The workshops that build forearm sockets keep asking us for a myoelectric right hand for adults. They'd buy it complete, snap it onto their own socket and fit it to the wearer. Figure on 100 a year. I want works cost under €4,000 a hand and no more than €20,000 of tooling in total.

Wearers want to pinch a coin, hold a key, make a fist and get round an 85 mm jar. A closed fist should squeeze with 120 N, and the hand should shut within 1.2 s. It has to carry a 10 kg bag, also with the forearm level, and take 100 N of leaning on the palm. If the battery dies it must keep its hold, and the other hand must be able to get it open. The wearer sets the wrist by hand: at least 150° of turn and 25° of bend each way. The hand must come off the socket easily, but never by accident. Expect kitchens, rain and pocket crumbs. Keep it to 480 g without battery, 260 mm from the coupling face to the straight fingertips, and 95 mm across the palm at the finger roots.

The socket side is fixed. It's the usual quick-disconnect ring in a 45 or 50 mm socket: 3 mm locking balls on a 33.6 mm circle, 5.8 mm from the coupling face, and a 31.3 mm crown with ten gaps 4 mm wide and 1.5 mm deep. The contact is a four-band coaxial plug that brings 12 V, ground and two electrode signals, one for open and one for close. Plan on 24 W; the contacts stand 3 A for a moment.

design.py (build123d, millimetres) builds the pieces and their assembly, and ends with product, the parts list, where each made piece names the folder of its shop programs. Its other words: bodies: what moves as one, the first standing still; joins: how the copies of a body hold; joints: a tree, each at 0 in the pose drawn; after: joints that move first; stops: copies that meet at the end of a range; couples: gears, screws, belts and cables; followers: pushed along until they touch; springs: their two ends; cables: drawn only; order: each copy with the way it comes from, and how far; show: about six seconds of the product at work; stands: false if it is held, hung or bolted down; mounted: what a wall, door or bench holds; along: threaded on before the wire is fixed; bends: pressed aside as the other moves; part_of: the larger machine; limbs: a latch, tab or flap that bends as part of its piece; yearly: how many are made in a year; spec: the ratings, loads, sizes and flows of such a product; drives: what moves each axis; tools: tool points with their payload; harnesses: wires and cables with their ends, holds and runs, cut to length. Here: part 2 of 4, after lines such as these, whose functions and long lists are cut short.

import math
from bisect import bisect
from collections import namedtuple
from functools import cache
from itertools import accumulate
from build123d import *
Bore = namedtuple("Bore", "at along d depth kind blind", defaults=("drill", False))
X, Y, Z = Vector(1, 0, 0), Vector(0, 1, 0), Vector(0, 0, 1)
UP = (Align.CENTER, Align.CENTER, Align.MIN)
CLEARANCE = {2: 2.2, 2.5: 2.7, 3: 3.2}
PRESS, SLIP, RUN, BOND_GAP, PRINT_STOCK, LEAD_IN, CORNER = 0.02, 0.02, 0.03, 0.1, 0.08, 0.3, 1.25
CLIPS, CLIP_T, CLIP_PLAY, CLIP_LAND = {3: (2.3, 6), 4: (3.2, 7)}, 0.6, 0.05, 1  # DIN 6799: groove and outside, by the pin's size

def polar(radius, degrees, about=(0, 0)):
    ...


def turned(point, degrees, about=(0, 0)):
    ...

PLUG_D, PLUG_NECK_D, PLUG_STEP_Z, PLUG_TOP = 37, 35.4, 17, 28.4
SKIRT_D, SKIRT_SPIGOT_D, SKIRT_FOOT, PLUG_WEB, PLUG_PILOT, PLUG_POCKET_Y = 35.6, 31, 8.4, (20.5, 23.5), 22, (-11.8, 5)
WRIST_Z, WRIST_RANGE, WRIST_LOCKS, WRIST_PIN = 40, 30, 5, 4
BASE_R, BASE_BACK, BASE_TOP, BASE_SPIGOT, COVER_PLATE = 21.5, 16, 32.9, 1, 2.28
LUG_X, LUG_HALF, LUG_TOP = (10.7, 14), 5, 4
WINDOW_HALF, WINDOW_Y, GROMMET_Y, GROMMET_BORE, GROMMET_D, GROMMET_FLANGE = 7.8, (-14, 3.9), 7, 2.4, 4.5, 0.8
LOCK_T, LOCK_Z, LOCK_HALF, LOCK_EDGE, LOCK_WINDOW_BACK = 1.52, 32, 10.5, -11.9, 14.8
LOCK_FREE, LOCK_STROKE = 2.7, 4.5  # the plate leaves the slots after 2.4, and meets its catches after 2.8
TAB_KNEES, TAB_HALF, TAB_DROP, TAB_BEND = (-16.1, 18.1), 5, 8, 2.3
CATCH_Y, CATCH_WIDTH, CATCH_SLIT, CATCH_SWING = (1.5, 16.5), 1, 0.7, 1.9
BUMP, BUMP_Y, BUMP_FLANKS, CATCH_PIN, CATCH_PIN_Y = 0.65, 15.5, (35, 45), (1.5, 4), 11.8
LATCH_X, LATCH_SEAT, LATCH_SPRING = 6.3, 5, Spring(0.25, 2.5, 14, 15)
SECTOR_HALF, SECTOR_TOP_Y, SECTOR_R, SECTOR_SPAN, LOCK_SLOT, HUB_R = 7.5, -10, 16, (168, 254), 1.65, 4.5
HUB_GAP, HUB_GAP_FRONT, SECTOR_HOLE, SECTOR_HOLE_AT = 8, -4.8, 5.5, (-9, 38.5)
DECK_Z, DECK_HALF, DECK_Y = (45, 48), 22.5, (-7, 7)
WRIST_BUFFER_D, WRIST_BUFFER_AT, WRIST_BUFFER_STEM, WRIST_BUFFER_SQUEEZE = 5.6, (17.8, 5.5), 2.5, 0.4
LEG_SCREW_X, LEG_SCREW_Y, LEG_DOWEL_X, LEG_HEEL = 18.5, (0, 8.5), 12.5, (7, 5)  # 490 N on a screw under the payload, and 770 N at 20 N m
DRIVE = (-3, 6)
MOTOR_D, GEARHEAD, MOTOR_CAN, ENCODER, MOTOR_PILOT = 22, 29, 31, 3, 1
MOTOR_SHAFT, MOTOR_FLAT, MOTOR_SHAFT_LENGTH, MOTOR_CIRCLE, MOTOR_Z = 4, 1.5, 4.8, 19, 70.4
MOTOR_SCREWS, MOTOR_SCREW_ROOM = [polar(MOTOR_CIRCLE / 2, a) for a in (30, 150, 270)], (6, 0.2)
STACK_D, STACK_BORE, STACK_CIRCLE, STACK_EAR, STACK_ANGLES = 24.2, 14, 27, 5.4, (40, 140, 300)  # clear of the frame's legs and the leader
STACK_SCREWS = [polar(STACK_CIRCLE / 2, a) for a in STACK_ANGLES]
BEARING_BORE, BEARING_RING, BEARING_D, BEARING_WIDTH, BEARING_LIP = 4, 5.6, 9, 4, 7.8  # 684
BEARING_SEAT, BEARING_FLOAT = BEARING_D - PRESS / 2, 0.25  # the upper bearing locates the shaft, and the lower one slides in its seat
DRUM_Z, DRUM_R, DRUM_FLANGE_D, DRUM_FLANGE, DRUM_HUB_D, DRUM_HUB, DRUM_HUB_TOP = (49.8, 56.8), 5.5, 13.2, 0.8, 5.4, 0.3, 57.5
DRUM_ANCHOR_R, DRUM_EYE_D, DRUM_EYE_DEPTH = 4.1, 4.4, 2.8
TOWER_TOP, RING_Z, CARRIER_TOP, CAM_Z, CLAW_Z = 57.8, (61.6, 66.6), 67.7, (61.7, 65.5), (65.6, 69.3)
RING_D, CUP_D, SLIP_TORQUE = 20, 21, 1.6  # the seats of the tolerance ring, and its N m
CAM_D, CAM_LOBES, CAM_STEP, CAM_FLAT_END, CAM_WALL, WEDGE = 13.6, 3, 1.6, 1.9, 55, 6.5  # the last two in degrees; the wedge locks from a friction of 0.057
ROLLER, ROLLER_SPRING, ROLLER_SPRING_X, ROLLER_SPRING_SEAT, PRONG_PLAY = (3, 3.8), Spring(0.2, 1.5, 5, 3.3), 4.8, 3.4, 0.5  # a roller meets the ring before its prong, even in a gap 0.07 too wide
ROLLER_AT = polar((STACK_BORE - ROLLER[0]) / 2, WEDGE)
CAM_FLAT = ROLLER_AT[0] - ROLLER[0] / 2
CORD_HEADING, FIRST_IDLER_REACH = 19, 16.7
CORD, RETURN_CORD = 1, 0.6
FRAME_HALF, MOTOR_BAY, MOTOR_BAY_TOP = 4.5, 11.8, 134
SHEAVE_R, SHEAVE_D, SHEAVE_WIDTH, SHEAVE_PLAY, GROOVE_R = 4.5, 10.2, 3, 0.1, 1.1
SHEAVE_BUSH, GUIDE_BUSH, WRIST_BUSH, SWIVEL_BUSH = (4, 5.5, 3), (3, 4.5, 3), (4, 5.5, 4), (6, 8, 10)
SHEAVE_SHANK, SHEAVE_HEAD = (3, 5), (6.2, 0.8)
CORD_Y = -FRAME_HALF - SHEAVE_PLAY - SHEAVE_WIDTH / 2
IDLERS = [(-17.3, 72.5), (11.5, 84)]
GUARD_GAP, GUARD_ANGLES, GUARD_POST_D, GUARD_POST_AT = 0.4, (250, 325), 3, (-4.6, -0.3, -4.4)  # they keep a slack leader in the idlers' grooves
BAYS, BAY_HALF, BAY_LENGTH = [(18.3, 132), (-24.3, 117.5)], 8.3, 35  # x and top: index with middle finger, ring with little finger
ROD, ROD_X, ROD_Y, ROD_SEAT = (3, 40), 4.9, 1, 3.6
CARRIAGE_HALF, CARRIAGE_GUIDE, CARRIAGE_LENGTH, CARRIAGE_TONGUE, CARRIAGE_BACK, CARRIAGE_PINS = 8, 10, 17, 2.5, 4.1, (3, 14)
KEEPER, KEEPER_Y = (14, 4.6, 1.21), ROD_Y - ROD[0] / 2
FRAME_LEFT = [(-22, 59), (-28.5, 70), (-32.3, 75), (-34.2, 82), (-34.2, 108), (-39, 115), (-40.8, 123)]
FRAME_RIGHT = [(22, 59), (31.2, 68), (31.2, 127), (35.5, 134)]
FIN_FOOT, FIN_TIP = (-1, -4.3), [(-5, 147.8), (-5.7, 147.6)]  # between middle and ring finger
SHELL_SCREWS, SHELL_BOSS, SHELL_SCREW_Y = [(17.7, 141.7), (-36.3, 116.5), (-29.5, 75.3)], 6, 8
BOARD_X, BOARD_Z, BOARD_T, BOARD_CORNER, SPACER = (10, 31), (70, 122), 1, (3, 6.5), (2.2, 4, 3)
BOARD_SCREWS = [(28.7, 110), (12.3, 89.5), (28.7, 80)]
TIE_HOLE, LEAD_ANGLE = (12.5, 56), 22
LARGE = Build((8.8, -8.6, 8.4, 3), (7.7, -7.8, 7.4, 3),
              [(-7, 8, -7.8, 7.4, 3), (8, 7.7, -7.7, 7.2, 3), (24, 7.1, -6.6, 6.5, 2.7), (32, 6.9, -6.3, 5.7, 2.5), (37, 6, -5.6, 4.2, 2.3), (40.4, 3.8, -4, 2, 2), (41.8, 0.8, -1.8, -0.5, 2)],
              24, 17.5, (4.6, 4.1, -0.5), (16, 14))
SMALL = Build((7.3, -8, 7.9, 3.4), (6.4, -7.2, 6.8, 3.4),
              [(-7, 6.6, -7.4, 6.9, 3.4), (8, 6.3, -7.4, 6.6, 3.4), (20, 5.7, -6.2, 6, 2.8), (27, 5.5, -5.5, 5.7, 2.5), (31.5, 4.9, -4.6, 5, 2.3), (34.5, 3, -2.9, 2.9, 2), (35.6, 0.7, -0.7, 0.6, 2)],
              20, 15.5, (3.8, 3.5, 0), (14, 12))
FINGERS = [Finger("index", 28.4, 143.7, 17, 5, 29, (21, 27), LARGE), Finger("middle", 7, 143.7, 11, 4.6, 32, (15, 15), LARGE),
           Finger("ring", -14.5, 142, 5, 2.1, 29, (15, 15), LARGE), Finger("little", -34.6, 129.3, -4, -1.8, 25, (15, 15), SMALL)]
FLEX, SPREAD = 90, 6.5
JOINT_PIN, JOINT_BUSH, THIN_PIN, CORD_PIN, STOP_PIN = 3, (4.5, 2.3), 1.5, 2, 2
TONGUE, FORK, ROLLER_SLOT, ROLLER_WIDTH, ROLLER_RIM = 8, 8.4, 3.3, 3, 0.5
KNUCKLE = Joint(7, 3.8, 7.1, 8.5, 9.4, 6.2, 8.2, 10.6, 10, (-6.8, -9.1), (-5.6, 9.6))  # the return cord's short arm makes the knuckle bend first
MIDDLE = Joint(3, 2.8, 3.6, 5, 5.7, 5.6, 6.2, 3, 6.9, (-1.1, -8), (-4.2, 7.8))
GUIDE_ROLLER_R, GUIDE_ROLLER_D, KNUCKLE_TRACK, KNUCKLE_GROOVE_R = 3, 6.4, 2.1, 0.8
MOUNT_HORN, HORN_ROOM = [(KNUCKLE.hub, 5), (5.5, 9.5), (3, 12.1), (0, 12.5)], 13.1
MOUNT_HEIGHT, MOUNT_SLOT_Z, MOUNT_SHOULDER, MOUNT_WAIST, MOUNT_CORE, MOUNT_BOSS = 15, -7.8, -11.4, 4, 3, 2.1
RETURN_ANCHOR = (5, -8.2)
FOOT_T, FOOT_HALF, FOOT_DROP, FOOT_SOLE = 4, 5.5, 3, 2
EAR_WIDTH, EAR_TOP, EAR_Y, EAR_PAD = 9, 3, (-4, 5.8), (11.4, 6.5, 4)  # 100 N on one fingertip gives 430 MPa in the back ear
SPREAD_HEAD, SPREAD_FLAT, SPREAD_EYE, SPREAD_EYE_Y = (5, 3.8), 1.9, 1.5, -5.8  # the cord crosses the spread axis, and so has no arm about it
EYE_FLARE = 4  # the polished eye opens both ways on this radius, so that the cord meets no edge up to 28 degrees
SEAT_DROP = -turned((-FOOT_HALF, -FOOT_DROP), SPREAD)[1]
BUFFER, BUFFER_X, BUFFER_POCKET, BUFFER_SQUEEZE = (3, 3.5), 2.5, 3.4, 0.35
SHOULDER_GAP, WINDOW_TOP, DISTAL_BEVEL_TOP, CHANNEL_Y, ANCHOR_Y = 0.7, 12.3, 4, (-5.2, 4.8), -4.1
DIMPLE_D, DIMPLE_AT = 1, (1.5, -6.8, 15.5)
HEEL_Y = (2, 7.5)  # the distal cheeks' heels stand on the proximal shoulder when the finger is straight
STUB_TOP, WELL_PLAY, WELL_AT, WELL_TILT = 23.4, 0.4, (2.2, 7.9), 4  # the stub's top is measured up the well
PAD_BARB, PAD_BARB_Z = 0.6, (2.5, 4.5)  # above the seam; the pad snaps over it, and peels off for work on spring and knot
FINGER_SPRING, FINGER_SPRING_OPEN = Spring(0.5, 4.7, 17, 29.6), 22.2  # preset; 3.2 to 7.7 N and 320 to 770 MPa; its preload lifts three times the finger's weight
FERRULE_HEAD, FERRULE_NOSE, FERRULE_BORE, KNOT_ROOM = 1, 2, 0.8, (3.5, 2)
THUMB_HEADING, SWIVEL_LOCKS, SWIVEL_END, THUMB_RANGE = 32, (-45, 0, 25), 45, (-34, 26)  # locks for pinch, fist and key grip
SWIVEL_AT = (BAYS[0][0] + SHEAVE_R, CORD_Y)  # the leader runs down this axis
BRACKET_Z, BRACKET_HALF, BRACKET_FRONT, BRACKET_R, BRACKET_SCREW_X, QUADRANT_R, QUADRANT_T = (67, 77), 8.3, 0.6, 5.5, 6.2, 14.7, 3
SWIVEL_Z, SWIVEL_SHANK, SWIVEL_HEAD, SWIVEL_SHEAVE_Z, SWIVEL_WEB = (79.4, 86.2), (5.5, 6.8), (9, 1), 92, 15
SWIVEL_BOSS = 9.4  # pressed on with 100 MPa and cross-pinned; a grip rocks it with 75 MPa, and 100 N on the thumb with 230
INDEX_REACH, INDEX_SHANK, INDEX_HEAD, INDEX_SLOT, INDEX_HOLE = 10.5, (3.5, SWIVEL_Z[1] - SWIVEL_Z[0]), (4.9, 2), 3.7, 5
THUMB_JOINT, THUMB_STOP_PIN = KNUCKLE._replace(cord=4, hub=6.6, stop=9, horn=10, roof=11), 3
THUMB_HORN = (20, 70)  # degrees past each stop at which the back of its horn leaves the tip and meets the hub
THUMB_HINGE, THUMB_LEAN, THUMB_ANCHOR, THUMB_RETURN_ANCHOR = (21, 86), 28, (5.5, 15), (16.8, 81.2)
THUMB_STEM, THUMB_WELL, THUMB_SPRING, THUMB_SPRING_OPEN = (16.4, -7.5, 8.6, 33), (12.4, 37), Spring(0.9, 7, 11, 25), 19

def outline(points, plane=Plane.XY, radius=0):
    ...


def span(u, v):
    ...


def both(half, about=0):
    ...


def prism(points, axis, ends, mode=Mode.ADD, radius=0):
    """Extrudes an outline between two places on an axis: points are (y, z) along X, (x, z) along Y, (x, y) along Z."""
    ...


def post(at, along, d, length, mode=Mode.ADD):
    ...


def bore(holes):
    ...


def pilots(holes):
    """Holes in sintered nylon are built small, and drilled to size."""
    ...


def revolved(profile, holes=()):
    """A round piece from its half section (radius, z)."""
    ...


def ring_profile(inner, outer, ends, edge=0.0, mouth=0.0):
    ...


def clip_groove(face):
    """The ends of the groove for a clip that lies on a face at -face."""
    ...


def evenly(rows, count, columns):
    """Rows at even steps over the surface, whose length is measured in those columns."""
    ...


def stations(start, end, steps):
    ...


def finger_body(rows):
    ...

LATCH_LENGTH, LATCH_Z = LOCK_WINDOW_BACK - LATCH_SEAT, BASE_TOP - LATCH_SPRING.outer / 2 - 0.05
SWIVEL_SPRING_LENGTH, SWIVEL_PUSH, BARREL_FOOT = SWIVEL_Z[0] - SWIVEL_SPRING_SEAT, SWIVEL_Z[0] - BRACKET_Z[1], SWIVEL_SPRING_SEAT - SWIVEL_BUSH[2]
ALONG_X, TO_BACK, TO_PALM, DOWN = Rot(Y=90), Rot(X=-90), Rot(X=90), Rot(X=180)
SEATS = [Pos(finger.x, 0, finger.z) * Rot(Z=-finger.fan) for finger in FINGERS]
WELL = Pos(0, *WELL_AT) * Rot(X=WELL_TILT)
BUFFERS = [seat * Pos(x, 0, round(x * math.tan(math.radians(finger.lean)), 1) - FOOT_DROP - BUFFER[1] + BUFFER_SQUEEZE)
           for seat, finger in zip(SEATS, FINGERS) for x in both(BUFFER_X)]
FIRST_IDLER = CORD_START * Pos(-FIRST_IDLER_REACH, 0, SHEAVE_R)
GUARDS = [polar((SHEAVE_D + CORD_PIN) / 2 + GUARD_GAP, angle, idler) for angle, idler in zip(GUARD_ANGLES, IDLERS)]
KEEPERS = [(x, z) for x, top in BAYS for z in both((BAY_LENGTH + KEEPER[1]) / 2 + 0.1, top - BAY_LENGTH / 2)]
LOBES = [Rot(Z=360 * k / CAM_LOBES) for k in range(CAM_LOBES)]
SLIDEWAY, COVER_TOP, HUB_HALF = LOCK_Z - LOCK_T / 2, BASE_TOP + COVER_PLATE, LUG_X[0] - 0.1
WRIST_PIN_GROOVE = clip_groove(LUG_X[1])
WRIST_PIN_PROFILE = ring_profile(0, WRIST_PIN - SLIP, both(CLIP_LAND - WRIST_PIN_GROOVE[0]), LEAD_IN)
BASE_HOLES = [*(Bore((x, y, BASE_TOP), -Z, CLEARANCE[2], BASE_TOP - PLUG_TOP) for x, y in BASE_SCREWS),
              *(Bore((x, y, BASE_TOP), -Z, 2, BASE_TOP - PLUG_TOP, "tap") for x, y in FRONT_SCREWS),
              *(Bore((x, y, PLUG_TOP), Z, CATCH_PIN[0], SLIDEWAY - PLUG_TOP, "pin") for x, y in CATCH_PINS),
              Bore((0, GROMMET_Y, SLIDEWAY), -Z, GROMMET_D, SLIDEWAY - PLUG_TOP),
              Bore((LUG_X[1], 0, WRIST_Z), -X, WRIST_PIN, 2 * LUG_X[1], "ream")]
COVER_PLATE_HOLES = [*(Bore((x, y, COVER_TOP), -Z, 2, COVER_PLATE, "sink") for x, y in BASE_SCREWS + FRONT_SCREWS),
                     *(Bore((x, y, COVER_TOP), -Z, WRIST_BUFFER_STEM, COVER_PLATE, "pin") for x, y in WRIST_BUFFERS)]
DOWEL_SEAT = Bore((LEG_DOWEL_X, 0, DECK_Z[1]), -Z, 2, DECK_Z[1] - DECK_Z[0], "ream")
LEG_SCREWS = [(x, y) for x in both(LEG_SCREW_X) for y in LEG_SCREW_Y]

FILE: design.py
ROCKER_HOLES = [DOWEL_SEAT, *(Bore((x, y, DECK_Z[0]), Z, 3, DECK_Z[1] - DECK_Z[0], "sink") for x, y in LEG_SCREWS),
                *(Bore((DRIVE[0] + x, DRIVE[1] + y, TOWER_TOP), -Z, 2, 4.2, "tap", True) for x, y in STACK_SCREWS),
                Bore((*DRIVE, DRUM_Z[0]), -Z, BEARING_D + SLIP / 2, BEARING_WIDTH + BEARING_FLOAT, "seat", True),
                Bore((SECTOR_HALF, *SECTOR_HOLE_AT), -X, SECTOR_HOLE, 2 * SECTOR_HALF),
                Bore((HUB_HALF, 0, WRIST_Z), -X, WRIST_BUSH[1], 2 * HUB_HALF, "ream")]


def wrist_disc(ends):
    post((0, 0, ends[0]), Z, 2 * BASE_R, ends[1] - ends[0])
    prism(span(both(BASE_R), (BASE_BACK, BASE_R)), Z, ends, Mode.SUBTRACT)


def make_wrist_base():
    across, rise = polar(1, 90 - WRIST_RANGE)
    stop, trough = DECK_Z[0] - WRIST_Z, LATCH_SPRING.outer / 2 + 0.05  # the lugs' shoulders stop the rocker
    lug = [(LUG_HALF, BASE_TOP), (LUG_HALF, WRIST_Z + (stop - LUG_HALF * across) / rise), ((stop - LUG_TOP * rise) / across, WRIST_Z + LUG_TOP)]
    with BuildPart() as base:
        wrist_disc((PLUG_TOP, BASE_TOP))
        split(bisect_by=Plane.XZ.offset(PLUG_NECK_D / 2), keep=Keep.BOTTOM)
        post((0, 0, PLUG_TOP), -Z, PLUG_PILOT - 2 * RUN, BASE_SPIGOT)
        prism(span(both(WINDOW_HALF), both(BASE_R)), Z, (PLUG_TOP - BASE_SPIGOT, PLUG_TOP), Mode.SUBTRACT)
        prism(lug + [(-y, z) for y, z in lug[::-1]], X, both(LUG_X[1]))
        prism(span(both(LUG_X[0]), both(BASE_R)), Z, (SLIDEWAY, DECK_Z[0]), Mode.SUBTRACT)
        for x in both(LATCH_X):  # a seat and a trough for each latch spring
            prism(span(both(trough, x), (WINDOW_Y[1], LATCH_SEAT)), Z, (SLIDEWAY, BASE_TOP))
            prism(span(both(trough, x), (LATCH_SEAT, BASE_R)), Z, (LATCH_Z - trough, BASE_TOP), Mode.SUBTRACT)
            prism(span(both(trough + CORNER, x), (LATCH_SEAT, LATCH_SEAT + 2 * trough)), Z, (LATCH_Z - trough, BASE_TOP), Mode.SUBTRACT, CORNER)
        prism(span(both(LUG_X[0] + CATCH_PIN[0] + 0.2), (CATCH_PIN_Y - 1.9, BASE_R)), Z, (SLIDEWAY, BASE_TOP), Mode.SUBTRACT, CORNER)  # room for the catches
        for room in ((-2 * BASE_R, TAB_KNEES[0]), (TAB_KNEES[1] - LOCK_STROKE, BASE_R)):  # and for the tabs
            prism(span(both(TAB_HALF + 0.3), room), Z, (PLUG_TOP, BASE_TOP), Mode.SUBTRACT, CORNER)
        prism(span(both(WINDOW_HALF), WINDOW_Y), Z, (PLUG_TOP, BASE_TOP), Mode.SUBTRACT, CORNER)
        bore(BASE_HOLES)
    return base.part


def make_cover_plate(holes=COVER_PLATE_HOLES):
    ends = (BASE_TOP, COVER_TOP)
    with BuildPart() as plate:
        wrist_disc(ends)
        prism(span(both(WINDOW_HALF), (-SECTOR_R, 0)), Z, ends, Mode.SUBTRACT, CORNER)
        prism(span(both(LUG_X[1] + 0.3), both(LUG_HALF + 0.3)), Z, ends, Mode.SUBTRACT, 0.5)
        prism(span(both(GROMMET_D), (0, GROMMET_Y + GROMMET_D)), Z, ends, Mode.SUBTRACT, CORNER)
        bore(holes)
    return plate.part


def lock_plate_plan(tab=0.0):
    """A push of 4 N on the back tab frees the wrist until it is let go. 14 N takes both spring arms over their pins, and it stays free until the front tab is pushed."""
    (front, back), (root, tip), arm = TAB_KNEES, CATCH_Y, LOCK_HALF - CATCH_WIDTH
    entry, hold = [BUMP / math.tan(math.radians(flank)) for flank in BUMP_FLANKS]
    with BuildSketch() as plan:
        add(outline(span(both(LOCK_HALF), (front + 0.2, back - 0.2)), radius=1.5))
        add(outline(span(both(TAB_HALF), (front - tab, back + tab))))
        add(outline(span(both(WINDOW_HALF), (LOCK_EDGE, LOCK_WINDOW_BACK)), radius=0.3), mode=Mode.SUBTRACT)
        for side in both(1):
            add(outline([(side * x, y) for x, y in ((LOCK_HALF, BUMP_Y - entry), (LOCK_HALF + BUMP, BUMP_Y), (LOCK_HALF, BUMP_Y + hold))]))
            add(outline([(side * x, y) for x, y in ((arm - CATCH_SLIT, root), (arm, root), (arm, tip), (BASE_R, tip), (BASE_R, BASE_R), (arm - CATCH_SLIT, BASE_R))],
                        radius=0.3), mode=Mode.SUBTRACT)
    return plan.sketch


def make_lock_plate():
    with BuildPart() as plate:
        extrude(Pos(0, 0, SLIDEWAY) * lock_plate_plan(), LOCK_T, dir=Z)
        for knee, side in zip(TAB_KNEES, both(1)):
            revolve(outline(span(both(TAB_HALF), both(LOCK_T / 2, LOCK_Z)), Plane.XZ.offset(-knee)), Axis((0, knee, SLIDEWAY - TAB_BEND), X * -side), 90)
            prism(span(both(TAB_HALF), both(LOCK_T / 2, knee + side * (TAB_BEND + LOCK_T / 2))), Z, (SLIDEWAY - TAB_DROP, SLIDEWAY - TAB_BEND))
    return plate.part


def stack_plan(play=0.1):
    """Tower, bearing carrier and motor plate from above: round, with flats for the frame's legs and an ear for each screw."""
    with BuildSketch() as plan:
        Circle(STACK_D / 2)
        Rectangle(2 * (MOTOR_BAY - play), STACK_CIRCLE, mode=Mode.INTERSECT)
        for angle in STACK_ANGLES:
            SlotCenterPoint(polar(STACK_CIRCLE / 4, angle), polar(STACK_CIRCLE / 2, angle), STACK_EAR)
        fillet(plan.vertices().filter_by(lambda v: abs(math.hypot(v.X, v.Y) - STACK_D / 2) < 0.01 and abs(v.X) < MOTOR_BAY - 0.2), CORNER)
    return plan.sketch


def leg_heels(width, ends):
    """Each leg's foot, drawn out backward to its second screw."""
    with BuildSketch(Plane.XY.offset(ends[0])) as heels:
        with Locations(*[(x, sum(LEG_SCREW_Y) / 2) for x in both(LEG_SCREW_X)]):
            SlotCenterToCenter(LEG_SCREW_Y[1] - LEG_SCREW_Y[0], width, rotation=90)
    extrude(heels.sketch, ends[1] - ends[0])


def make_wrist_rocker():
    axis, slot_end = (0, WRIST_Z), LOCK_EDGE - math.sqrt(LOCK_SLOT ** 2 - LOCK_T ** 2) / 2
    guard = (FIRST_IDLER * Pos(*GUARD_POST_AT)).position
    with BuildPart() as rocker:
        with BuildSketch(Plane.YZ):
            with BuildLine():
                arc = CenterArc(axis, SECTOR_R, SECTOR_SPAN[0], SECTOR_SPAN[1] - SECTOR_SPAN[0])
                Polyline(arc @ 1, (0, WRIST_Z - HUB_R), (0, DECK_Z[1]), (SECTOR_TOP_Y, DECK_Z[1]), arc @ 0)
            make_face()
            with Locations(*[Pos(axis) * Rot(Z=WRIST_RANGE * (2 * k / (WRIST_LOCKS - 1) - 1)) * Pos(slot_end - 3, LOCK_Z - WRIST_Z) for k in range(WRIST_LOCKS)]):
                SlotCenterToCenter(6, LOCK_SLOT, mode=Mode.SUBTRACT)
        extrude(amount=SECTOR_HALF, both=True)
        with BuildSketch(Plane.YZ):
            with Locations(axis):
                Circle(HUB_R)
                Rectangle(2 * HUB_R, DECK_Z[0] - WRIST_Z, align=(Align.CENTER, Align.MIN))
        extrude(amount=HUB_HALF, both=True)
        prism(span(both(HUB_GAP / 2), (HUB_GAP_FRONT, BASE_R)), Z, (0, DECK_Z[0]), Mode.SUBTRACT, 2)
        prism(span(both(DECK_HALF), DECK_Y), Z, DECK_Z, radius=2)
        leg_heels(2 * (DECK_HALF - LEG_SCREW_X), DECK_Z)
        with BuildSketch(Plane.XY.offset(DECK_Z[0])):  # a web from the left heel to the tower's ear
            heel, ear = Vector(LEG_SCREWS[1]), Vector(DRIVE) + Vector(STACK_SCREWS[1])
            SlotCenterPoint((heel + ear) / 2, ear, STACK_EAR)
        extrude(amount=DECK_Z[1] - DECK_Z[0])
        extrude(Pos(*DRIVE, DECK_Z[0]) * stack_plan(RUN), TOWER_TOP - DECK_Z[0], dir=Z)  # its flats locate the frame
        for d, floor in ((STACK_BORE, DRUM_Z[0]), (BEARING_LIP, DECK_Z[0])):
            post((*DRIVE, floor), Z, d, TOWER_TOP, Mode.SUBTRACT)
        prism([turned(p, CORD_HEADING, DRIVE) for p in span((-STACK_D, -1), (-STACK_D, -1))], Z, (DRUM_Z[0], TOWER_TOP), Mode.SUBTRACT)  # the leader's way out
        post(guard, -Z, GUARD_POST_D, guard.Z - DECK_Z[0])
        bore(ROCKER_HOLES)
    return rocker.part


def make_wrist_pin():
    with BuildPart() as pin:
        revolve(outline(WRIST_PIN_PROFILE, Plane.XZ), Axis.Z)
        for side in both(1):
            revolve(outline(span((CLIPS[WRIST_PIN][0] / 2, WRIST_PIN), [side * z for z in WRIST_PIN_GROOVE]), Plane.XZ), Axis.Z, mode=Mode.SUBTRACT)
    return pin.part


def make_wrist_buffer():
    """Shore 80 A. Two on each side of the pin centre the free wrist; at its stop they are squeezed by 30 percent."""
    with BuildPart() as buffer:
        post((0, 0, 0), Z, WRIST_BUFFER_D, DECK_Z[0] - COVER_TOP + WRIST_BUFFER_SQUEEZE)
        fillet(buffer.edges().sort_by(Axis.Z)[-1], 2)
        post((0, 0, 0), -Z, WRIST_BUFFER_STEM + 4 * PRESS, 2)
    return buffer.part


# ---------------------------------------------------------------- drive
SPIGOT_R = (STACK_BORE - RUN) / 2
DRUM_PROFILE = [(BEARING_BORE / 2, DRUM_Z[0]), (DRUM_HUB_D / 2, DRUM_Z[0]), *((r, z + way * h) for z, way in zip(DRUM_Z, (1, -1)) for r, h in
                [(DRUM_HUB_D / 2, DRUM_HUB), (DRUM_FLANGE_D / 2, DRUM_HUB), (DRUM_FLANGE_D / 2, DRUM_HUB + DRUM_FLANGE),
                 (DRUM_R - CORD / 2, DRUM_HUB + DRUM_FLANGE)][::way]), (DRUM_HUB_D / 2, DRUM_HUB_TOP), (BEARING_BORE / 2, DRUM_HUB_TOP)]
DRUM_PIN = Bore((DRUM_R - CORD / 2, 0, sum(DRUM_Z) / 2), -X, THIN_PIN, 2 * DRUM_R - CORD, "pin")
DRUM_ANCHOR = Bore((0, DRUM_ANCHOR_R, DRUM_Z[0] + DRUM_HUB), Z, THIN_PIN, DRUM_Z[1] - DRUM_Z[0] - 2 * DRUM_HUB, "pin")
DRUM_EYE = Bore((0, DRUM_R - CORD / 2, sum(DRUM_Z) / 2), -Y, DRUM_EYE_D, DRUM_EYE_DEPTH, "drill", True)  # the leader's eye lies in it, round the anchor pin
CARRIER_HOLES = [*(Bore((x, y, CARRIER_TOP), -Z, CLEARANCE[2], CARRIER_TOP - TOWER_TOP) for x, y in STACK_SCREWS),
                 Bore((0, 0, CARRIER_TOP), -Z, CUP_D, CARRIER_TOP - RING_Z[0], "seat", True), Bore((0, 0, RING_Z[0]), -Z, BEARING_SEAT, RING_Z[0] - DRUM_HUB_TOP, "seat", True)]
PLATE_FOOT, MOTOR_SCREW_Z = RING_Z[1] + 0.1, CARRIER_TOP + MOTOR_SCREW_ROOM[1]
PLATE_HOLES = [*(Bore((x, y, MOTOR_Z), -Z, 2, MOTOR_Z - CARRIER_TOP, "sink") for x, y in STACK_SCREWS),
               *(Bore((x, y, MOTOR_SCREW_Z), Z, 2, MOTOR_Z - MOTOR_SCREW_Z, "sink") for x, y in MOTOR_SCREWS), Bore((0, 0, MOTOR_Z), -Z, STACK_BORE, MOTOR_Z - PLATE_FOOT, "seat")]
RING_PROFILE = ring_profile(STACK_BORE, RING_D, RING_Z, LEAD_IN, LEAD_IN)
CAM_PROFILE = [(0, DRUM_Z[0] - BEARING_WIDTH), (BEARING_BORE / 2 - LEAD_IN, DRUM_Z[0] - BEARING_WIDTH), (BEARING_BORE / 2, DRUM_Z[0] - BEARING_WIDTH + LEAD_IN),
               (BEARING_BORE / 2, DRUM_HUB_TOP + BEARING_WIDTH), (DRUM_HUB_D / 2, DRUM_HUB_TOP + BEARING_WIDTH), (DRUM_HUB_D / 2, CAM_Z[0]),
               (CAM_D / 2, CAM_Z[0]), (CAM_D / 2, CAM_Z[1]), (0, CAM_Z[1])]
CAM_PIN = Bore((BEARING_BORE / 2, 0, sum(DRUM_Z) / 2), -X, THIN_PIN, BEARING_BORE)
CAM_SEATS = [Bore((*turned((ROLLER_SPRING_X, 0), 360 * k / CAM_LOBES), sum(CAM_Z) / 2), Vector(turned((0, -1), 360 * k / CAM_LOBES)),
                  ROLLER_SPRING.outer + 0.1, ROLLER_SPRING_SEAT, "drill", True) for k in range(CAM_LOBES)]
PRONG_FOOT, CLAW_MOUTH = CAM_Z[0] + 0.3, MOTOR_SHAFT + LEAD_IN


def make_drum():
    with BuildPart() as drum:
        revolve(outline(DRUM_PROFILE, Plane.XZ), Axis.Z)
        bore([DRUM_PIN, DRUM_ANCHOR, DRUM_EYE])
        with Locations(Plane(DRUM_EYE.at, z_dir=-Y).offset(DRUM_EYE_DEPTH)):  # the drill's point opens into the bore
            Cone(DRUM_EYE_D / 2, 0, 0.3 * DRUM_EYE_D, align=UP, mode=Mode.SUBTRACT)
    return drum.part


def spigot(d, ends):
    revolve(outline([*ring_profile(0, d - RUN, ends, LEAD_IN)[:3], (d / 2 - RUN / 2, ends[1]), (0, ends[1])], Plane.XZ), Axis.Z)


def make_bearing_carrier():
    """It holds the drum's upper bearing, and the backstop in the cup above it."""
    with BuildPart() as carrier:
        extrude(Pos(0, 0, TOWER_TOP) * stack_plan(), CARRIER_TOP - TOWER_TOP, dir=Z)
        spigot(STACK_BORE, (DRUM_Z[1], TOWER_TOP))
        post((0, 0, DRUM_Z[1]), Z, BEARING_LIP, CARRIER_TOP, Mode.SUBTRACT)
        bore(CARRIER_HOLES)
    return carrier.part


def make_motor_plate():
    """It centres the motor on the carrier's cup, and shuts the backstop ring in."""
    with BuildPart() as plate:
        extrude(Pos(0, 0, CARRIER_TOP) * stack_plan(), MOTOR_Z - CARRIER_TOP, dir=Z)
        spigot(CUP_D, (PLATE_FOOT, CARRIER_TOP))
        for x, y in MOTOR_SCREWS:
            post((x, y, PLATE_FOOT), Z, MOTOR_SCREW_ROOM[0], MOTOR_SCREW_Z - PLATE_FOOT, Mode.SUBTRACT)
        bore(PLATE_HOLES)
    return plate.part


def make_backstop_ring():
    return revolved(RING_PROFILE)


def make_tolerance_ring():
    return revolved(ring_profile(RING_D - PRESS, CUP_D + PRESS, RING_Z))


def cam_pocket(flat):
    """A roller's pocket: the step behind it, the flat that it wedges on, and the wall that the claw drives."""
    return [(CAM_D, -CAM_STEP), (flat, -CAM_STEP), (flat, CAM_FLAT_END), polar(flat + 0.2, CAM_WALL), polar(CAM_D, CAM_WALL)]


def make_backstop_cam(flat=CAM_FLAT):
    """The cord's pull wedges a greased roller on each flat; the claw's prongs drive the lobes one way, and push the rollers along the flats the other."""
    with BuildPart() as cam:
        revolve(outline(CAM_PROFILE, Plane.XZ), Axis.Z)
        with BuildSketch(Plane.XY.offset(CAM_Z[0])):
            with Locations(*LOBES):
                add(outline(cam_pocket(flat)[:3] + cam_pocket(CAM_FLAT)[3:], radius=0.6))
        extrude(amount=CAM_Z[1] - CAM_Z[0], mode=Mode.SUBTRACT)
        bore([CAM_PIN, *CAM_SEATS])
    return cam.part


def flatted(play=0.0):
    """The section of the gear motor's shaft."""
    with BuildSketch() as section:
        Circle((MOTOR_SHAFT - play) / 2)
        split(bisect_by=Plane.YZ.offset(MOTOR_FLAT - play / 2), keep=Keep.BOTTOM)
    return section.sketch


def make_backstop_claw():
    face, inside = ROLLER_AT[1] + ROLLER[0] / 2 + PRONG_PLAY, CAM_FLAT + 0.8
    with BuildPart() as claw:
        post((0, 0, CLAW_Z[0]), Z, CAM_D, CLAW_Z[1] - CLAW_Z[0])
        with BuildSketch(Plane.XY.offset(PRONG_FOOT)):
            with Locations(*LOBES):
                add(outline([(CAM_D, face), (face / math.tan(math.radians(CAM_WALL)), face), polar(CAM_D, CAM_WALL)]))
            Circle(CAM_D / 2, mode=Mode.INTERSECT)
            Circle(inside, mode=Mode.SUBTRACT)
        extrude(amount=CLAW_Z[0] - PRONG_FOOT)
        extrude(flatted(), CLAW_Z[1], mode=Mode.SUBTRACT)
        with Locations((0, 0, CLAW_Z[1])):
            Cone(0, CLAW_MOUTH / 2, CLAW_MOUTH / 2, align=(Align.CENTER, Align.CENTER, Align.MAX), mode=Mode.SUBTRACT)
    return claw.part


def make_gear_motor():
    with BuildPart() as motor:
        post((0, 0, 0), Z, MOTOR_D, GEARHEAD)
        post((0, 0, GEARHEAD), Z, MOTOR_D - 0.2, MOTOR_CAN)
        post((0, 0, GEARHEAD + MOTOR_CAN), Z, MOTOR_D - 2, ENCODER)
        post((0, 0, 0), -Z, 2 * SPIGOT_R, MOTOR_PILOT)
        bore([Bore((0, 0, -MOTOR_PILOT), Z, MOTOR_SHAFT, 8), *(Bore((x, y, 0), Z, 2, 4) for x, y in MOTOR_SCREWS)])
    return motor.part


def make_motor_shaft():
    with BuildPart() as shaft:
        extrude(Pos(0, 0, -MOTOR_PILOT) * flatted(SLIP / 2), MOTOR_PILOT - MOTOR_SHAFT_LENGTH)
        chamfer(shaft.edges().group_by(Axis.Z)[0], LEAD_IN)
        post((0, 0, -MOTOR_PILOT), Z, MOTOR_SHAFT - RUN, 8)
    return shaft.part


# ---------------------------------------------------------------- frame and differential
IDLER_SEAT = Plane(FIRST_IDLER * Pos(0, SHEAVE_WIDTH / 2 + SHEAVE_PLAY) * TO_BACK)

FRAME_HOLES = [*(Bore((x, -FRAME_HALF, z), Y, SHEAVE_SHANK[0], 2 * FRAME_HALF, "ream") for x, z in IDLERS),
               *(Bore((x, FRAME_HALF, z), -Y, CORD_PIN, 2 * FRAME_HALF, "pin") for x, z in GUARDS),
               *(Bore((x, KEEPER_Y, z), Y, 2, FRAME_HALF - KEEPER_Y, "tap") for x, z in KEEPERS),
               *(Bore((x, -FRAME_HALF, z), Y, CLEARANCE[2], 2 * FRAME_HALF) for x, z in SHELL_SCREWS),
               *(Bore((x, KEEPER_Y, sum(BRACKET_Z) / 2), Y, CLEARANCE[2.5], FRAME_HALF - KEEPER_Y) for x in both(BRACKET_SCREW_X, SWIVEL_AT[0])),
               Bore((TIE_HOLE[0], -FRAME_HALF, TIE_HOLE[1]), Y, CLEARANCE[2.5], 2 * FRAME_HALF),
               *(Bore((x, FRAME_HALF, z), -Y, 2, 2 * FRAME_HALF, "tap") for x, z in BOARD_SCREWS),
               *(Bore((x, y, DECK_Z[1]), Z, 3, LEG_HEEL[1] if y else 5.8, "tap", not y) for x, y in LEG_SCREWS),
               Bore((LEG_DOWEL_X, 0, DECK_Z[1]), Z, 2.05, 4, "drill", True),
               *(Bore((p.X, p.Y, top), -Z, BUFFER_POCKET, top - p.Z, "flat", True) for k, place in enumerate(BUFFERS) for p, top in [(place.position, FINGERS[k // 2].z - SEAT_DROP)])]
FRAME_SLANT_HOLES = [Bore(IDLER_SEAT.origin, IDLER_SEAT.z_dir, SHEAVE_SHANK[0], 2 * FRAME_HALF, "ream"),
                     *(Bore(p.origin, p.z_dir, JOINT_PIN, EAR_Y[1] - EAR_Y[0], "ream") for seat in SEATS for p in [Plane(seat * Pos(0, EAR_Y[1]) * TO_PALM)])]
CARRIAGE_HOLES = [*(Bore((0, -FRAME_HALF, -z), Y, SHEAVE_SHANK[0], FRAME_HALF + CARRIAGE_BACK, "ream") for z in CARRIAGE_PINS),
                  *(Bore((x, ROD_Y, 0), -Z, GUIDE_BUSH[1], CARRIAGE_GUIDE, "ream") for x in both(ROD_X))]


def make_palm_frame():
    index, middle, ring, little = [finger.z - SEAT_DROP for finger in FINGERS]
    lug_x, lug_z = SHELL_SCREWS[0]
    top = [(FRAME_RIGHT[-1][0], index), (lug_x + 2.5, index), (lug_x + 2.5, lug_z + 2.3), (lug_x - 2.5, lug_z + 2.3), (lug_x - 2.5, middle), (FIN_FOOT[0], middle),
           *FIN_TIP, (FIN_FOOT[1], ring), (FINGERS[2].x - 7, ring), (FINGERS[3].x + 10, little), (FRAME_LEFT[-1][0], little)]
    front, through = (-FRAME_HALF, KEEPER_Y), both(FRAME_HALF)
    with BuildPart() as frame:
        with Locations(*[seat * Pos(0, 0, -SEAT_DROP) for seat in SEATS]):  # a fork for each finger
            with Locations((0, sum(EAR_Y) / 2)):
                Box(EAR_WIDTH, EAR_Y[1] - EAR_Y[0], SEAT_DROP + EAR_TOP, align=UP)
            with Locations((0, EAR_Y[0])):  # a step under the spread pin's flat keeps its eye upright
                Box(EAR_WIDTH, FOOT_T, SEAT_DROP - SPREAD_FLAT - 0.05, align=UP)
            Box(EAR_WIDTH, FOOT_T + 0.1, SEAT_DROP + EAR_TOP, align=UP, mode=Mode.SUBTRACT)
        prism(span(both(60), (0, 160)), Y, (-FRAME_HALF, EAR_PAD[1]), Mode.INTERSECT)
        for finger in FINGERS:  # a pad under each back ear
            seat = finger.z - SEAT_DROP
            prism(span(both(EAR_PAD[0] / 2, finger.x + turned((0, FOOT_T), -finger.fan)[0]), (seat - EAR_PAD[2], seat)), Y, (FRAME_HALF, EAR_PAD[1]))
        prism([(FRAME_LEFT[0][0], DECK_Z[1]), (FRAME_RIGHT[0][0], DECK_Z[1]), *FRAME_RIGHT, *top, *FRAME_LEFT[::-1]], Y, through)
        leg_heels(LEG_HEEL[0], (DECK_Z[1], DECK_Z[1] + LEG_HEEL[1]))
        prism(span(both(MOTOR_BAY, DRIVE[0]), (0, MOTOR_BAY_TOP)), Y, through, Mode.SUBTRACT, CORNER)
        for x, high in BAYS:
            centre = high - BAY_LENGTH / 2
            prism(span(both(BAY_HALF, x), both(BAY_LENGTH / 2, centre)), Y, through, Mode.SUBTRACT, CORNER)
            prism(span(both(KEEPER[0] / 2 + 0.2, x), both(BAY_LENGTH / 2 + KEEPER[1] + 0.3, centre)), Y, front, Mode.SUBTRACT, CORNER)
            for rod in both(ROD_X, x):
                prism(span(both(ROD[0] / 2, rod), both(BAY_LENGTH / 2 + ROD_SEAT, centre)), Y, (KEEPER_Y, KEEPER_Y + ROD[0]), Mode.SUBTRACT, CORNER)
        prism(span((SWIVEL_AT[0] - BRACKET_HALF - 0.1, 50), (BRACKET_Z[0] - 1.5, BAYS[0][1] - BAY_LENGTH + 3)), Y, front, Mode.SUBTRACT, CORNER)  # seat of the thumb
        prism(span((SWIVEL_AT[0] - BRACKET_R - 0.1, 50), (BARREL_FOOT - SWIVEL_HEAD[1] - SWIVEL_PUSH - 0.5, BRACKET_Z[1])), Y, front, Mode.SUBTRACT, CORNER)
        with Locations(FIRST_IDLER * Pos(0, SHEAVE_WIDTH / 2 + SHEAVE_PLAY, SHEAVE_D / 2 + 1)):
            Box(14, 8, 20, align=(Align.CENTER, Align.MAX, Align.MAX), mode=Mode.SUBTRACT)
        bore(FRAME_HOLES + FRAME_SLANT_HOLES)
    return frame.part


def make_carriage():
    half = [(CARRIAGE_HALF - 1, 0), (CARRIAGE_HALF, -0.5), (CARRIAGE_HALF, -CARRIAGE_GUIDE), (CARRIAGE_TONGUE, -CARRIAGE_GUIDE), (CARRIAGE_TONGUE, -CARRIAGE_LENGTH)]
    with BuildPart() as carriage:
        prism(half + [(-x, z) for x, z in half[::-1]], Y, (-FRAME_HALF, CARRIAGE_BACK))
        bore(CARRIAGE_HOLES)
    return carriage.part


def make_rod_keeper():
    with BuildPart() as keeper:
        with BuildSketch():
            RectangleRounded(*KEEPER[:2], CORNER)
            Circle(CLEARANCE[2] / 2, mode=Mode.SUBTRACT)
        extrude(amount=KEEPER[2])
    return keeper.part


def grooved_wheel(hole, pitch_r, d, width):
    with BuildPart() as wheel:
        with BuildSketch(Plane.XZ):
            add(outline(span((hole / 2, d / 2), both(width / 2))))
            with Locations((pitch_r - CORD / 2 + GROOVE_R, 0)):
                Circle(GROOVE_R, mode=Mode.SUBTRACT)
        revolve(axis=Axis.Z)
    return wheel.part


SHEAVE = (SHEAVE_BUSH[1], SHEAVE_R, SHEAVE_D, SHEAVE_WIDTH)
THUMB_ROLLER, MIDDLE_ROLLER = [(JOINT_PIN + RUN, joint.cord, 2 * (joint.cord + ROLLER_RIM), ROLLER_WIDTH) for joint in (THUMB_JOINT, MIDDLE)]
GUIDE_ROLLER = (CORD_PIN + RUN, GUIDE_ROLLER_R, GUIDE_ROLLER_D, ROLLER_WIDTH)


def make_sheave():
    return grooved_wheel(*SHEAVE)


def shoulder_pin_profile(shank, journal, ends, head, edge=0.0):
    """A pressed shank, a journal between two heights, if it has one, and a head with a chamfer under it."""
    r, tip = (shank[0] + PRESS) / 2, ends[0] - shank[1]
    neck = [((journal - RUN) / 2 if journal else r, z) for z in ends]
    return list(dict.fromkeys([(0, tip), (r - LEAD_IN / 2, tip), (r, tip + LEAD_IN), (r, ends[0]), *neck,
                               (head[0] / 2 - edge, ends[1]), (head[0] / 2, ends[1] + edge), (head[0] / 2, ends[1] + head[1]), (0, ends[1] + head[1])]))


SHEAVE_PIN_PROFILE = shoulder_pin_profile(SHEAVE_SHANK, SHEAVE_BUSH[0], both(SHEAVE_WIDTH / 2 + SHEAVE_PLAY), SHEAVE_HEAD)


def make_sheave_pin():
    return revolved(SHEAVE_PIN_PROFILE)


def board_outline(inset=0.0):
    """y runs toward the wrist, where the corner on the thumb's side is cut off to clear the back shell."""
    x, y = [(high - low) / 2 - inset for low, high in (BOARD_X, BOARD_Z)]
    return [(-x, -y), (x, -y), (x, y - BOARD_CORNER[1]), (x - BOARD_CORNER[0], y), (-x, y)]


def make_control_board():
    with BuildPart() as board:
        with BuildSketch():
            add(outline(board_outline()))
            with Locations(*[(x - sum(BOARD_X) / 2, sum(BOARD_Z) / 2 - z) for x, z in BOARD_SCREWS]):
                Circle(CLEARANCE[2] / 2, mode=Mode.SUBTRACT)
        extrude(amount=BOARD_T)
    return board.part


# ---------------------------------------------------------------- fingers
def cross_holes(half, *holes, small="drill"):
    """Holes along x right through, each given as ((y, z), diameter); those of the joints are reamed."""
    return [Bore((half, y, z), -X, d, 2 * half, "ream" if d > CORD_PIN else small) for (y, z), d in holes]


MOUNT_HOLES = [*cross_holes(TONGUE / 2, ((0, 0), JOINT_BUSH[0]), (KNUCKLE.before, CORD_PIN), (RETURN_ANCHOR, THIN_PIN), small="pin"),
               Bore((0, -FOOT_T / 2, -MOUNT_HEIGHT), Y, JOINT_PIN + RUN, FOOT_T, "ream")]
SPREAD_PIN_GROOVE = clip_groove(EAR_Y[1] - EAR_Y[0])
SPREAD_PIN_PROFILE = [*ring_profile(0, JOINT_PIN - SLIP, (SPREAD_PIN_GROOVE[0] - CLIP_LAND, LEAD_IN), LEAD_IN)[:4], *ring_profile(0, SPREAD_HEAD[0], (0, SPREAD_HEAD[1]))[1:]]
SPREAD_EYE_HOLE = Bore((0, SPREAD_FLAT, EAR_Y[0] - SPREAD_EYE_Y), -Y, SPREAD_EYE, 2 * SPREAD_FLAT)
KNUCKLE_RIM, KNUCKLE_STEP = KNUCKLE.cord - CORD / 2 + KNUCKLE_GROOVE_R, KNUCKLE_TRACK - ROLLER_WIDTH / 2
KNUCKLE_GROOVE_Z = KNUCKLE_STEP - KNUCKLE_TRACK / 2
KNUCKLE_ROLLER_PROFILE = [(GUIDE_BUSH[1] / 2, ROLLER_WIDTH / 2), *((KNUCKLE.back - RETURN_CORD / 2, z) for z in (ROLLER_WIDTH / 2, KNUCKLE_STEP)),
                          (KNUCKLE_RIM, KNUCKLE_STEP), (KNUCKLE_RIM, -ROLLER_WIDTH / 2), (GUIDE_BUSH[1] / 2, -ROLLER_WIDTH / 2)]
JOINT_BUSH_PROFILE = ring_profile(JOINT_PIN + RUN, JOINT_BUSH[0] + RUN, both(JOINT_BUSH[1] / 2), 0.2)


def ferrule_profile(spring):
    hole, nose, head = FERRULE_BORE / 2, (spring.outer - WELL_PLAY) / 2 - spring.wire, spring.outer / 2
    return [(hole, -FERRULE_NOSE), (nose, -FERRULE_NOSE), (nose, 0), (head, 0), (head, FERRULE_HEAD), (hole, FERRULE_HEAD)]


def proximal_holes(build, length):
    pins = ((0, 0), JOINT_PIN), ((0, KNUCKLE.stop), STOP_PIN), (KNUCKLE.after, CORD_PIN), ((MIDDLE.before[0], length + MIDDLE.before[1]), CORD_PIN)
    return cross_holes(build.root[0], *pins) + cross_holes(TONGUE / 2, ((0, length), JOINT_BUSH[0] + BOND_GAP))


def distal_holes(build):
    return cross_holes(build.distal[0][1], ((0, 0), JOINT_PIN), ((0, MIDDLE.stop), STOP_PIN), (MIDDLE.after, CORD_PIN), ((ANCHOR_Y, build.anchor), CORD_PIN))


def stop_notch(joint, swing, pin=STOP_PIN):
    """What the stop pin sweeps out of a joint's head, from upright toward -y."""
    r, far = pin / 2, 3 * joint.horn
    with BuildSketch() as notch:
        add(outline([(r, 0), (r, far), turned((-r, far), swing), turned((-r, 0), swing)]))
        Circle(joint.hub, mode=Mode.SUBTRACT)
        fillet(notch.vertices().sort_by_distance((0, 0, 0))[:2], CORNER)
    return notch.sketch


def cheek_outline(joint, top, heel=False):
    """A phalanx from the side: round about its hinge and widening from there, up to the points of its far end."""
    flank = polar(joint.cheek, -15)
    wide = polar(4 * joint.cheek, 75, flank)
    with BuildSketch() as side:
        add(outline([flank, wide, (wide[0], 60), (-wide[0], 60), (-wide[0], wide[1]), (-flank[0], flank[1])]))
        Circle(joint.cheek)
        if heel:
            add(outline([(0, -joint.cheek), *((y, -joint.cheek - SHOULDER_GAP) for y in HEEL_Y), (HEEL_Y[1], joint.roof), (0, joint.roof)]))
        add(outline([(top[0][0], -20), *top, (top[-1][0], -20)]), mode=Mode.INTERSECT)
    return Plane.YZ * side.sketch


def fork(joint, half, bevel_top):
    """Opens a phalanx for the tongue before it, with a hood behind and a bevelled window on the cord in front."""
    post((-FORK / 2, 0, 0), X, 2 * joint.horn + 1.1, FORK, Mode.SUBTRACT)
    prism([(-12, -12), (12, -12), (12, joint.hood), (3, joint.hood), (3, joint.roof), (-2, joint.roof), (-2, WINDOW_TOP - 1), (-12, WINDOW_TOP + 1)], X, both(FORK / 2), Mode.SUBTRACT)
    bevel = [(-3.5, FORK / 2 - 0.2, FORK / 2 - 2, bevel_top - 3), (-10, half + 2, FORK / 2 + 0.4, bevel_top + 4)]
    loft([outline([(-low, -joint.cheek), (low, -joint.cheek), (high, top), (-high, top)], Plane.XZ.offset(-y), high * 0.8) for y, low, high, top in bevel], ruled=True, mode=Mode.SUBTRACT)


def make_finger_mount():
    sole, (guide_y, guide_z) = -MOUNT_HEIGHT - FOOT_DROP, KNUCKLE.before
    with BuildPart() as mount:
        with BuildSketch(Plane.YZ):
            add(outline([(-KNUCKLE.horn, 0), (-KNUCKLE.horn, -1.5), (-KNUCKLE.front, -5), (-KNUCKLE.front, guide_z + 3), polar(MOUNT_BOSS, 160, KNUCKLE.before), (guide_y, MOUNT_SHOULDER),
                         (MOUNT_WAIST, MOUNT_SHOULDER), (KNUCKLE.hub, RETURN_ANCHOR[1] - 1), *MOUNT_HORN, (0, KNUCKLE.horn)]))
            add(outline(span(both(FOOT_T / 2), (sole, 0))))
            add(outline([(0, 0), *(polar(KNUCKLE.horn, angle) for angle in stations(90, 180, 4))]))
            with Locations(KNUCKLE.before):
                Circle(MOUNT_BOSS)
            add(stop_notch(KNUCKLE, FLEX), mode=Mode.SUBTRACT)
        extrude(amount=TONGUE / 2, both=True)
        prism(span(both(FOOT_HALF), (sole, sole + FOOT_SOLE)), Y, both(FOOT_T / 2))
        slot = [(MOUNT_CORE, MOUNT_SLOT_Z), (MOUNT_CORE, -12), (12, -12), (12, HORN_ROOM)]
        prism(slot + [(-y, z) for y, z in slot[::-1]], X, both(ROLLER_SLOT / 2), Mode.SUBTRACT)
        bore(MOUNT_HOLES)
    return mount.part


def make_spread_pin():
    with BuildPart() as pin:
        revolve(outline(SPREAD_PIN_PROFILE, Plane.XZ), Axis.Z)
        revolve(outline(span((CLIPS[JOINT_PIN][0] / 2, JOINT_PIN), SPREAD_PIN_GROOVE), Plane.XZ), Axis.Z, mode=Mode.SUBTRACT)
        for side in both(1):
            prism(span(both(JOINT_PIN), (side * SPREAD_FLAT, side * JOINT_PIN)), Z, (0, SPREAD_HEAD[1]), Mode.SUBTRACT)
        with BuildSketch(Plane.XY.offset(SPREAD_EYE_HOLE.at[2])):
            add(outline(span((0, EYE_FLARE), both(SPREAD_FLAT))))
            with Locations((SPREAD_EYE / 2 + EYE_FLARE, 0)):
                Circle(EYE_FLARE, mode=Mode.SUBTRACT)
        revolve(axis=Axis(SPREAD_EYE_HOLE.at, Y), mode=Mode.SUBTRACT)
    return pin.part


def proximal_phalanx(build, length):
    shoulder = length - MIDDLE.cheek - SHOULDER_GAP
    with BuildPart() as phalanx:
        add(finger_body([(-KNUCKLE.cheek - 1, *build.root), (shoulder + 1, *build.neck)]))
        extrude(cheek_outline(KNUCKLE, [(12, shoulder), (-1.2, shoulder), (-12, shoulder - 4)]), 12, both=True, mode=Mode.INTERSECT)
        with BuildSketch(Plane.YZ.shift_origin((0, 0, length))):
            add(outline(span((-MIDDLE.front, MIDDLE.horn), (shoulder - length - 3, 0))))
            Circle(MIDDLE.horn)
            add(stop_notch(MIDDLE, FLEX), mode=Mode.SUBTRACT)
        extrude(amount=TONGUE / 2, both=True)
        fork(KNUCKLE, build.root[0], WINDOW_TOP)
        with BuildSketch(Plane.YZ):  # room for the mount's horn, behind the stop pin
            Circle(HORN_ROOM)
            split(bisect_by=Plane.YZ.offset(STOP_PIN / 2))
        extrude(amount=FORK / 2, both=True, mode=Mode.SUBTRACT)
        bore([Bore((x, *DIMPLE_AT[1:]), -Y, DIMPLE_D, 3) for x in both(DIMPLE_AT[0])])
        prism(span(both(ROLLER_SLOT / 2), CHANNEL_Y), Z, (0, length), Mode.SUBTRACT)
        prism(span(both(ROLLER_SLOT / 2), both(12)), Z, (shoulder - 0.5, length + 12), Mode.SUBTRACT)
        pilots(proximal_holes(build, length))
    return phalanx.part


def pad_stub(build, mode):
    """The stub round the well's mouth, with a barb on its sides and toward the palm."""
    (wide, deep, y), seam = build.stub, build.seam - WELL_AT[1]

    def section(height, barb=0):
        return outline(span(both(wide + barb), (y - deep - barb, y + deep + barb / 6)), Plane(WELL).offset(height), deep - 0.4)

    extrude(section(seam - 1), STUB_TOP - seam + 1, dir=Plane(WELL).z_dir, mode=mode)
    loft([section(seam + PAD_BARB_Z[0], PAD_BARB), section(seam + PAD_BARB_Z[1])], ruled=True, mode=mode)


def distal_phalanx(build):
    well = Plane(WELL)
    with BuildPart() as phalanx:
        add(finger_body(evenly(build.distal, 24, (0, 1))))
        extrude(cheek_outline(MIDDLE, [(12, build.seam), (-12, build.seam)], heel=True), 12, both=True, mode=Mode.INTERSECT)
        pad_stub(build, Mode.ADD)
        fork(MIDDLE, build.distal[0][1], DISTAL_BEVEL_TOP)
        prism(span(both(ROLLER_SLOT / 2 + 0.2), (MIDDLE.roof + 1, build.anchor + 2.6)), Y, (-12, ANCHOR_Y + 2.2), Mode.SUBTRACT, 1)
        post(well.origin, well.z_dir, FINGER_SPRING.outer + WELL_PLAY, STUB_TOP, Mode.SUBTRACT)
        post(well.origin, -well.z_dir, 2, 3, Mode.SUBTRACT)
        pilots(distal_holes(build))
    return phalanx.part


def finger_pad(build, hollow=True):
    with BuildPart() as pad:
        add(finger_body(evenly(build.distal, 24, (0, 1))))
        split(bisect_by=Plane.XY.offset(build.seam))
        if hollow:
            pad_stub(build, Mode.SUBTRACT)
            post((WELL * Pos(0, 0, STUB_TOP)).position, Plane(WELL).z_dir, *KNOT_ROOM, Mode.SUBTRACT)
    return pad.part


def make_proximal_phalanx():
    return proximal_phalanx(LARGE, FINGERS[0].length)


def make_middle_proximal_phalanx():
    return proximal_phalanx(LARGE, FINGERS[1].length)


def make_little_proximal_phalanx():
    return proximal_phalanx(SMALL, FINGERS[3].length)


def make_distal_phalanx():
    return distal_phalanx(LARGE)


def make_little_distal_phalanx():
    return distal_phalanx(SMALL)


def make_finger_pad():
    return finger_pad(LARGE)


def make_little_finger_pad():
    return finger_pad(SMALL)


def make_knuckle_roller():
    """The closing cord runs in its groove, and the return cord on the hub beside it."""
    with BuildPart() as roller:
        with BuildSketch(Plane.XZ):
            add(outline(KNUCKLE_ROLLER_PROFILE))
            with Locations((KNUCKLE_RIM, KNUCKLE_GROOVE_Z)):
                Circle(KNUCKLE_GROOVE_R, mode=Mode.SUBTRACT)
        revolve(axis=Axis.Z)
    return roller.part


def make_thumb_roller():
    return grooved_wheel(*THUMB_ROLLER)


def make_guide_roller():
    return grooved_wheel(*GUIDE_ROLLER)


def make_middle_roller():
    return grooved_wheel(*MIDDLE_ROLLER)


def make_joint_bush():
    return revolved(JOINT_BUSH_PROFILE)


def make_cord_ferrule():
    return revolved(ferrule_profile(FINGER_SPRING))


def make_thumb_ferrule():
    return revolved(ferrule_profile(THUMB_SPRING))


def make_spread_buffer():
    return revolved(ring_profile(0, BUFFER[0], (0, BUFFER[1])))


# ---------------------------------------------------------------- thumb
BRACKET_BACK = KEEPER_Y - CORD_Y
INDEX_ANGLES = [THUMB_HEADING - 90 + lock for lock in SWIVEL_LOCKS]
BRACKET_HOLES = [Bore((0, 0, BRACKET_Z[1]), -Z, SWIVEL_BUSH[1], BRACKET_Z[1] - BARREL_FOOT, "ream"),
                 *(Bore((x, BRACKET_BACK, sum(BRACKET_Z) / 2), -Y, 2.5, 5.8, "tap", True) for x in both(BRACKET_SCREW_X))]
SWIVEL_HOLES = [*cross_holes(TONGUE / 2, ((-THUMB_HINGE[0], THUMB_HINGE[1]), JOINT_BUSH[0]), ((-SHEAVE_R, SWIVEL_SHEAVE_Z), SHEAVE_BUSH[0]),
                             ((-THUMB_RETURN_ANCHOR[0], THUMB_RETURN_ANCHOR[1]), THIN_PIN), small="pin"),
                *cross_holes(SWIVEL_BOSS / 2, ((0, sum(SWIVEL_Z) / 2), THIN_PIN), small="pin"),
                Bore((0, 0, SWIVEL_Z[0]), Z, SWIVEL_SHANK[0], SWIVEL_SHANK[1] + 0.3, "ream", True),
                Bore((0, -INDEX_REACH, SWIVEL_Z[0]), Z, *INDEX_SHANK, "ream")]
SWIVEL_SHAFT_PROFILE = shoulder_pin_profile(SWIVEL_SHANK, SWIVEL_BUSH[0], (0, SWIVEL_Z[0] - BARREL_FOOT), SWIVEL_HEAD)
SWIVEL_SHAFT_HOLES = cross_holes(SWIVEL_BUSH[0] / 2, ((0, -SWIVEL_SHANK[1] / 2), THIN_PIN))
INDEX_PIN_PROFILE = shoulder_pin_profile(INDEX_SHANK, None, (0, SWIVEL_PUSH + QUADRANT_T - INDEX_HEAD[1]), INDEX_HEAD, LEAD_IN)
THUMB_HOLES = cross_holes(THUMB_STEM[0] / 2, ((0, 0), JOINT_PIN), ((0, THUMB_JOINT.stop), THUMB_STOP_PIN), (THUMB_ANCHOR, CORD_PIN), small="pin")


def make_thumb_bracket():
    """The index pin's head locks the swivel in one of three holes. With the thumb pushed toward the wrist, its neck passes along the slot between them."""
    with BuildPart() as bracket:
        post((0, 0, BRACKET_Z[1]), -Z, 2 * QUADRANT_R, QUADRANT_T)
        prism(span((-BRACKET_HALF, QUADRANT_R - 1), (-QUADRANT_R - 1, BRACKET_BACK)), Z, BRACKET_Z, Mode.INTERSECT)
        with BuildSketch(Plane.XY.offset(BRACKET_Z[1])):
            with BuildLine(mode=Mode.PRIVATE):
                track = CenterArc((0, 0), INDEX_REACH, INDEX_ANGLES[0], SWIVEL_END - SWIVEL_LOCKS[0])
            SlotArc(track, INDEX_SLOT)
            with Locations(*[polar(INDEX_REACH, angle) for angle in INDEX_ANGLES]):
                Circle(INDEX_HOLE / 2)
        extrude(amount=-QUADRANT_T, mode=Mode.SUBTRACT)
        prism(span(both(BRACKET_HALF), (BRACKET_FRONT, BRACKET_BACK)), Z, BRACKET_Z)
        post((0, 0, BARREL_FOOT), Z, 2 * BRACKET_R, BRACKET_Z[1] - BARREL_FOOT)
        bore(BRACKET_HOLES)
    return bracket.part


def make_index_pin():
    return revolved(INDEX_PIN_PROFILE)


def thumb_head():
    """The swivel's head about the hinge. The stop pin swings between its two horns, and alone bears a push on the open thumb."""
    swing, (tip, foot) = THUMB_RANGE[1] - THUMB_RANGE[0], THUMB_HORN
    with BuildSketch() as head:
        with BuildLine():
            rim = CenterArc((0, 0), THUMB_JOINT.horn, 90 - tip, swing + 2 * tip)
            Polyline(rim @ 1, polar(THUMB_JOINT.hub, 90 + swing + foot), (0, 0), polar(THUMB_JOINT.hub, 90 - foot), rim @ 0)
        make_face()
        Circle(THUMB_JOINT.hub)
        add(stop_notch(THUMB_JOINT, swing, THUMB_STOP_PIN), mode=Mode.SUBTRACT)
    return head.sketch


def make_thumb_swivel():
    (low, high), (reach, z), r = SWIVEL_Z, THUMB_HINGE, TONGUE / 2
    with BuildPart() as swivel:
        with BuildSketch(Plane.YZ):
            add(outline([(0, low), (0, high), (-reach, high), (-reach, low)]))
            add(outline(span(both(r, -SHEAVE_R), (low, SWIVEL_SHEAVE_Z))))
            with Locations((-SHEAVE_R, SWIVEL_SHEAVE_Z)):
                Circle(r)
            with Locations((-reach, z)):
                add(thumb_head(), rotation=THUMB_LEAN - THUMB_RANGE[1])
        extrude(amount=r, both=True)
        post((0, 0, low), Z, SWIVEL_BOSS, high - low)
        prism([(r, high), (r, 110), (-40, 110), (-40, 0), (-SWIVEL_WEB, 0), (-SWIVEL_WEB, high)], X, both(ROLLER_SLOT / 2), Mode.SUBTRACT)
        bore(SWIVEL_HOLES)
        drill = SWIVEL_SHANK[0] / 2 - 0.1  # its point runs out in the sheave's cheeks
        revolve(outline([(0, high), (drill, high), (drill, high + 0.8), (0, high + 0.8 + 0.36 * drill)], Plane.XZ), Axis.Z, mode=Mode.SUBTRACT)
    return swivel.part


def make_swivel_shaft():
    return revolved(SWIVEL_SHAFT_PROFILE, SWIVEL_SHAFT_HOLES)
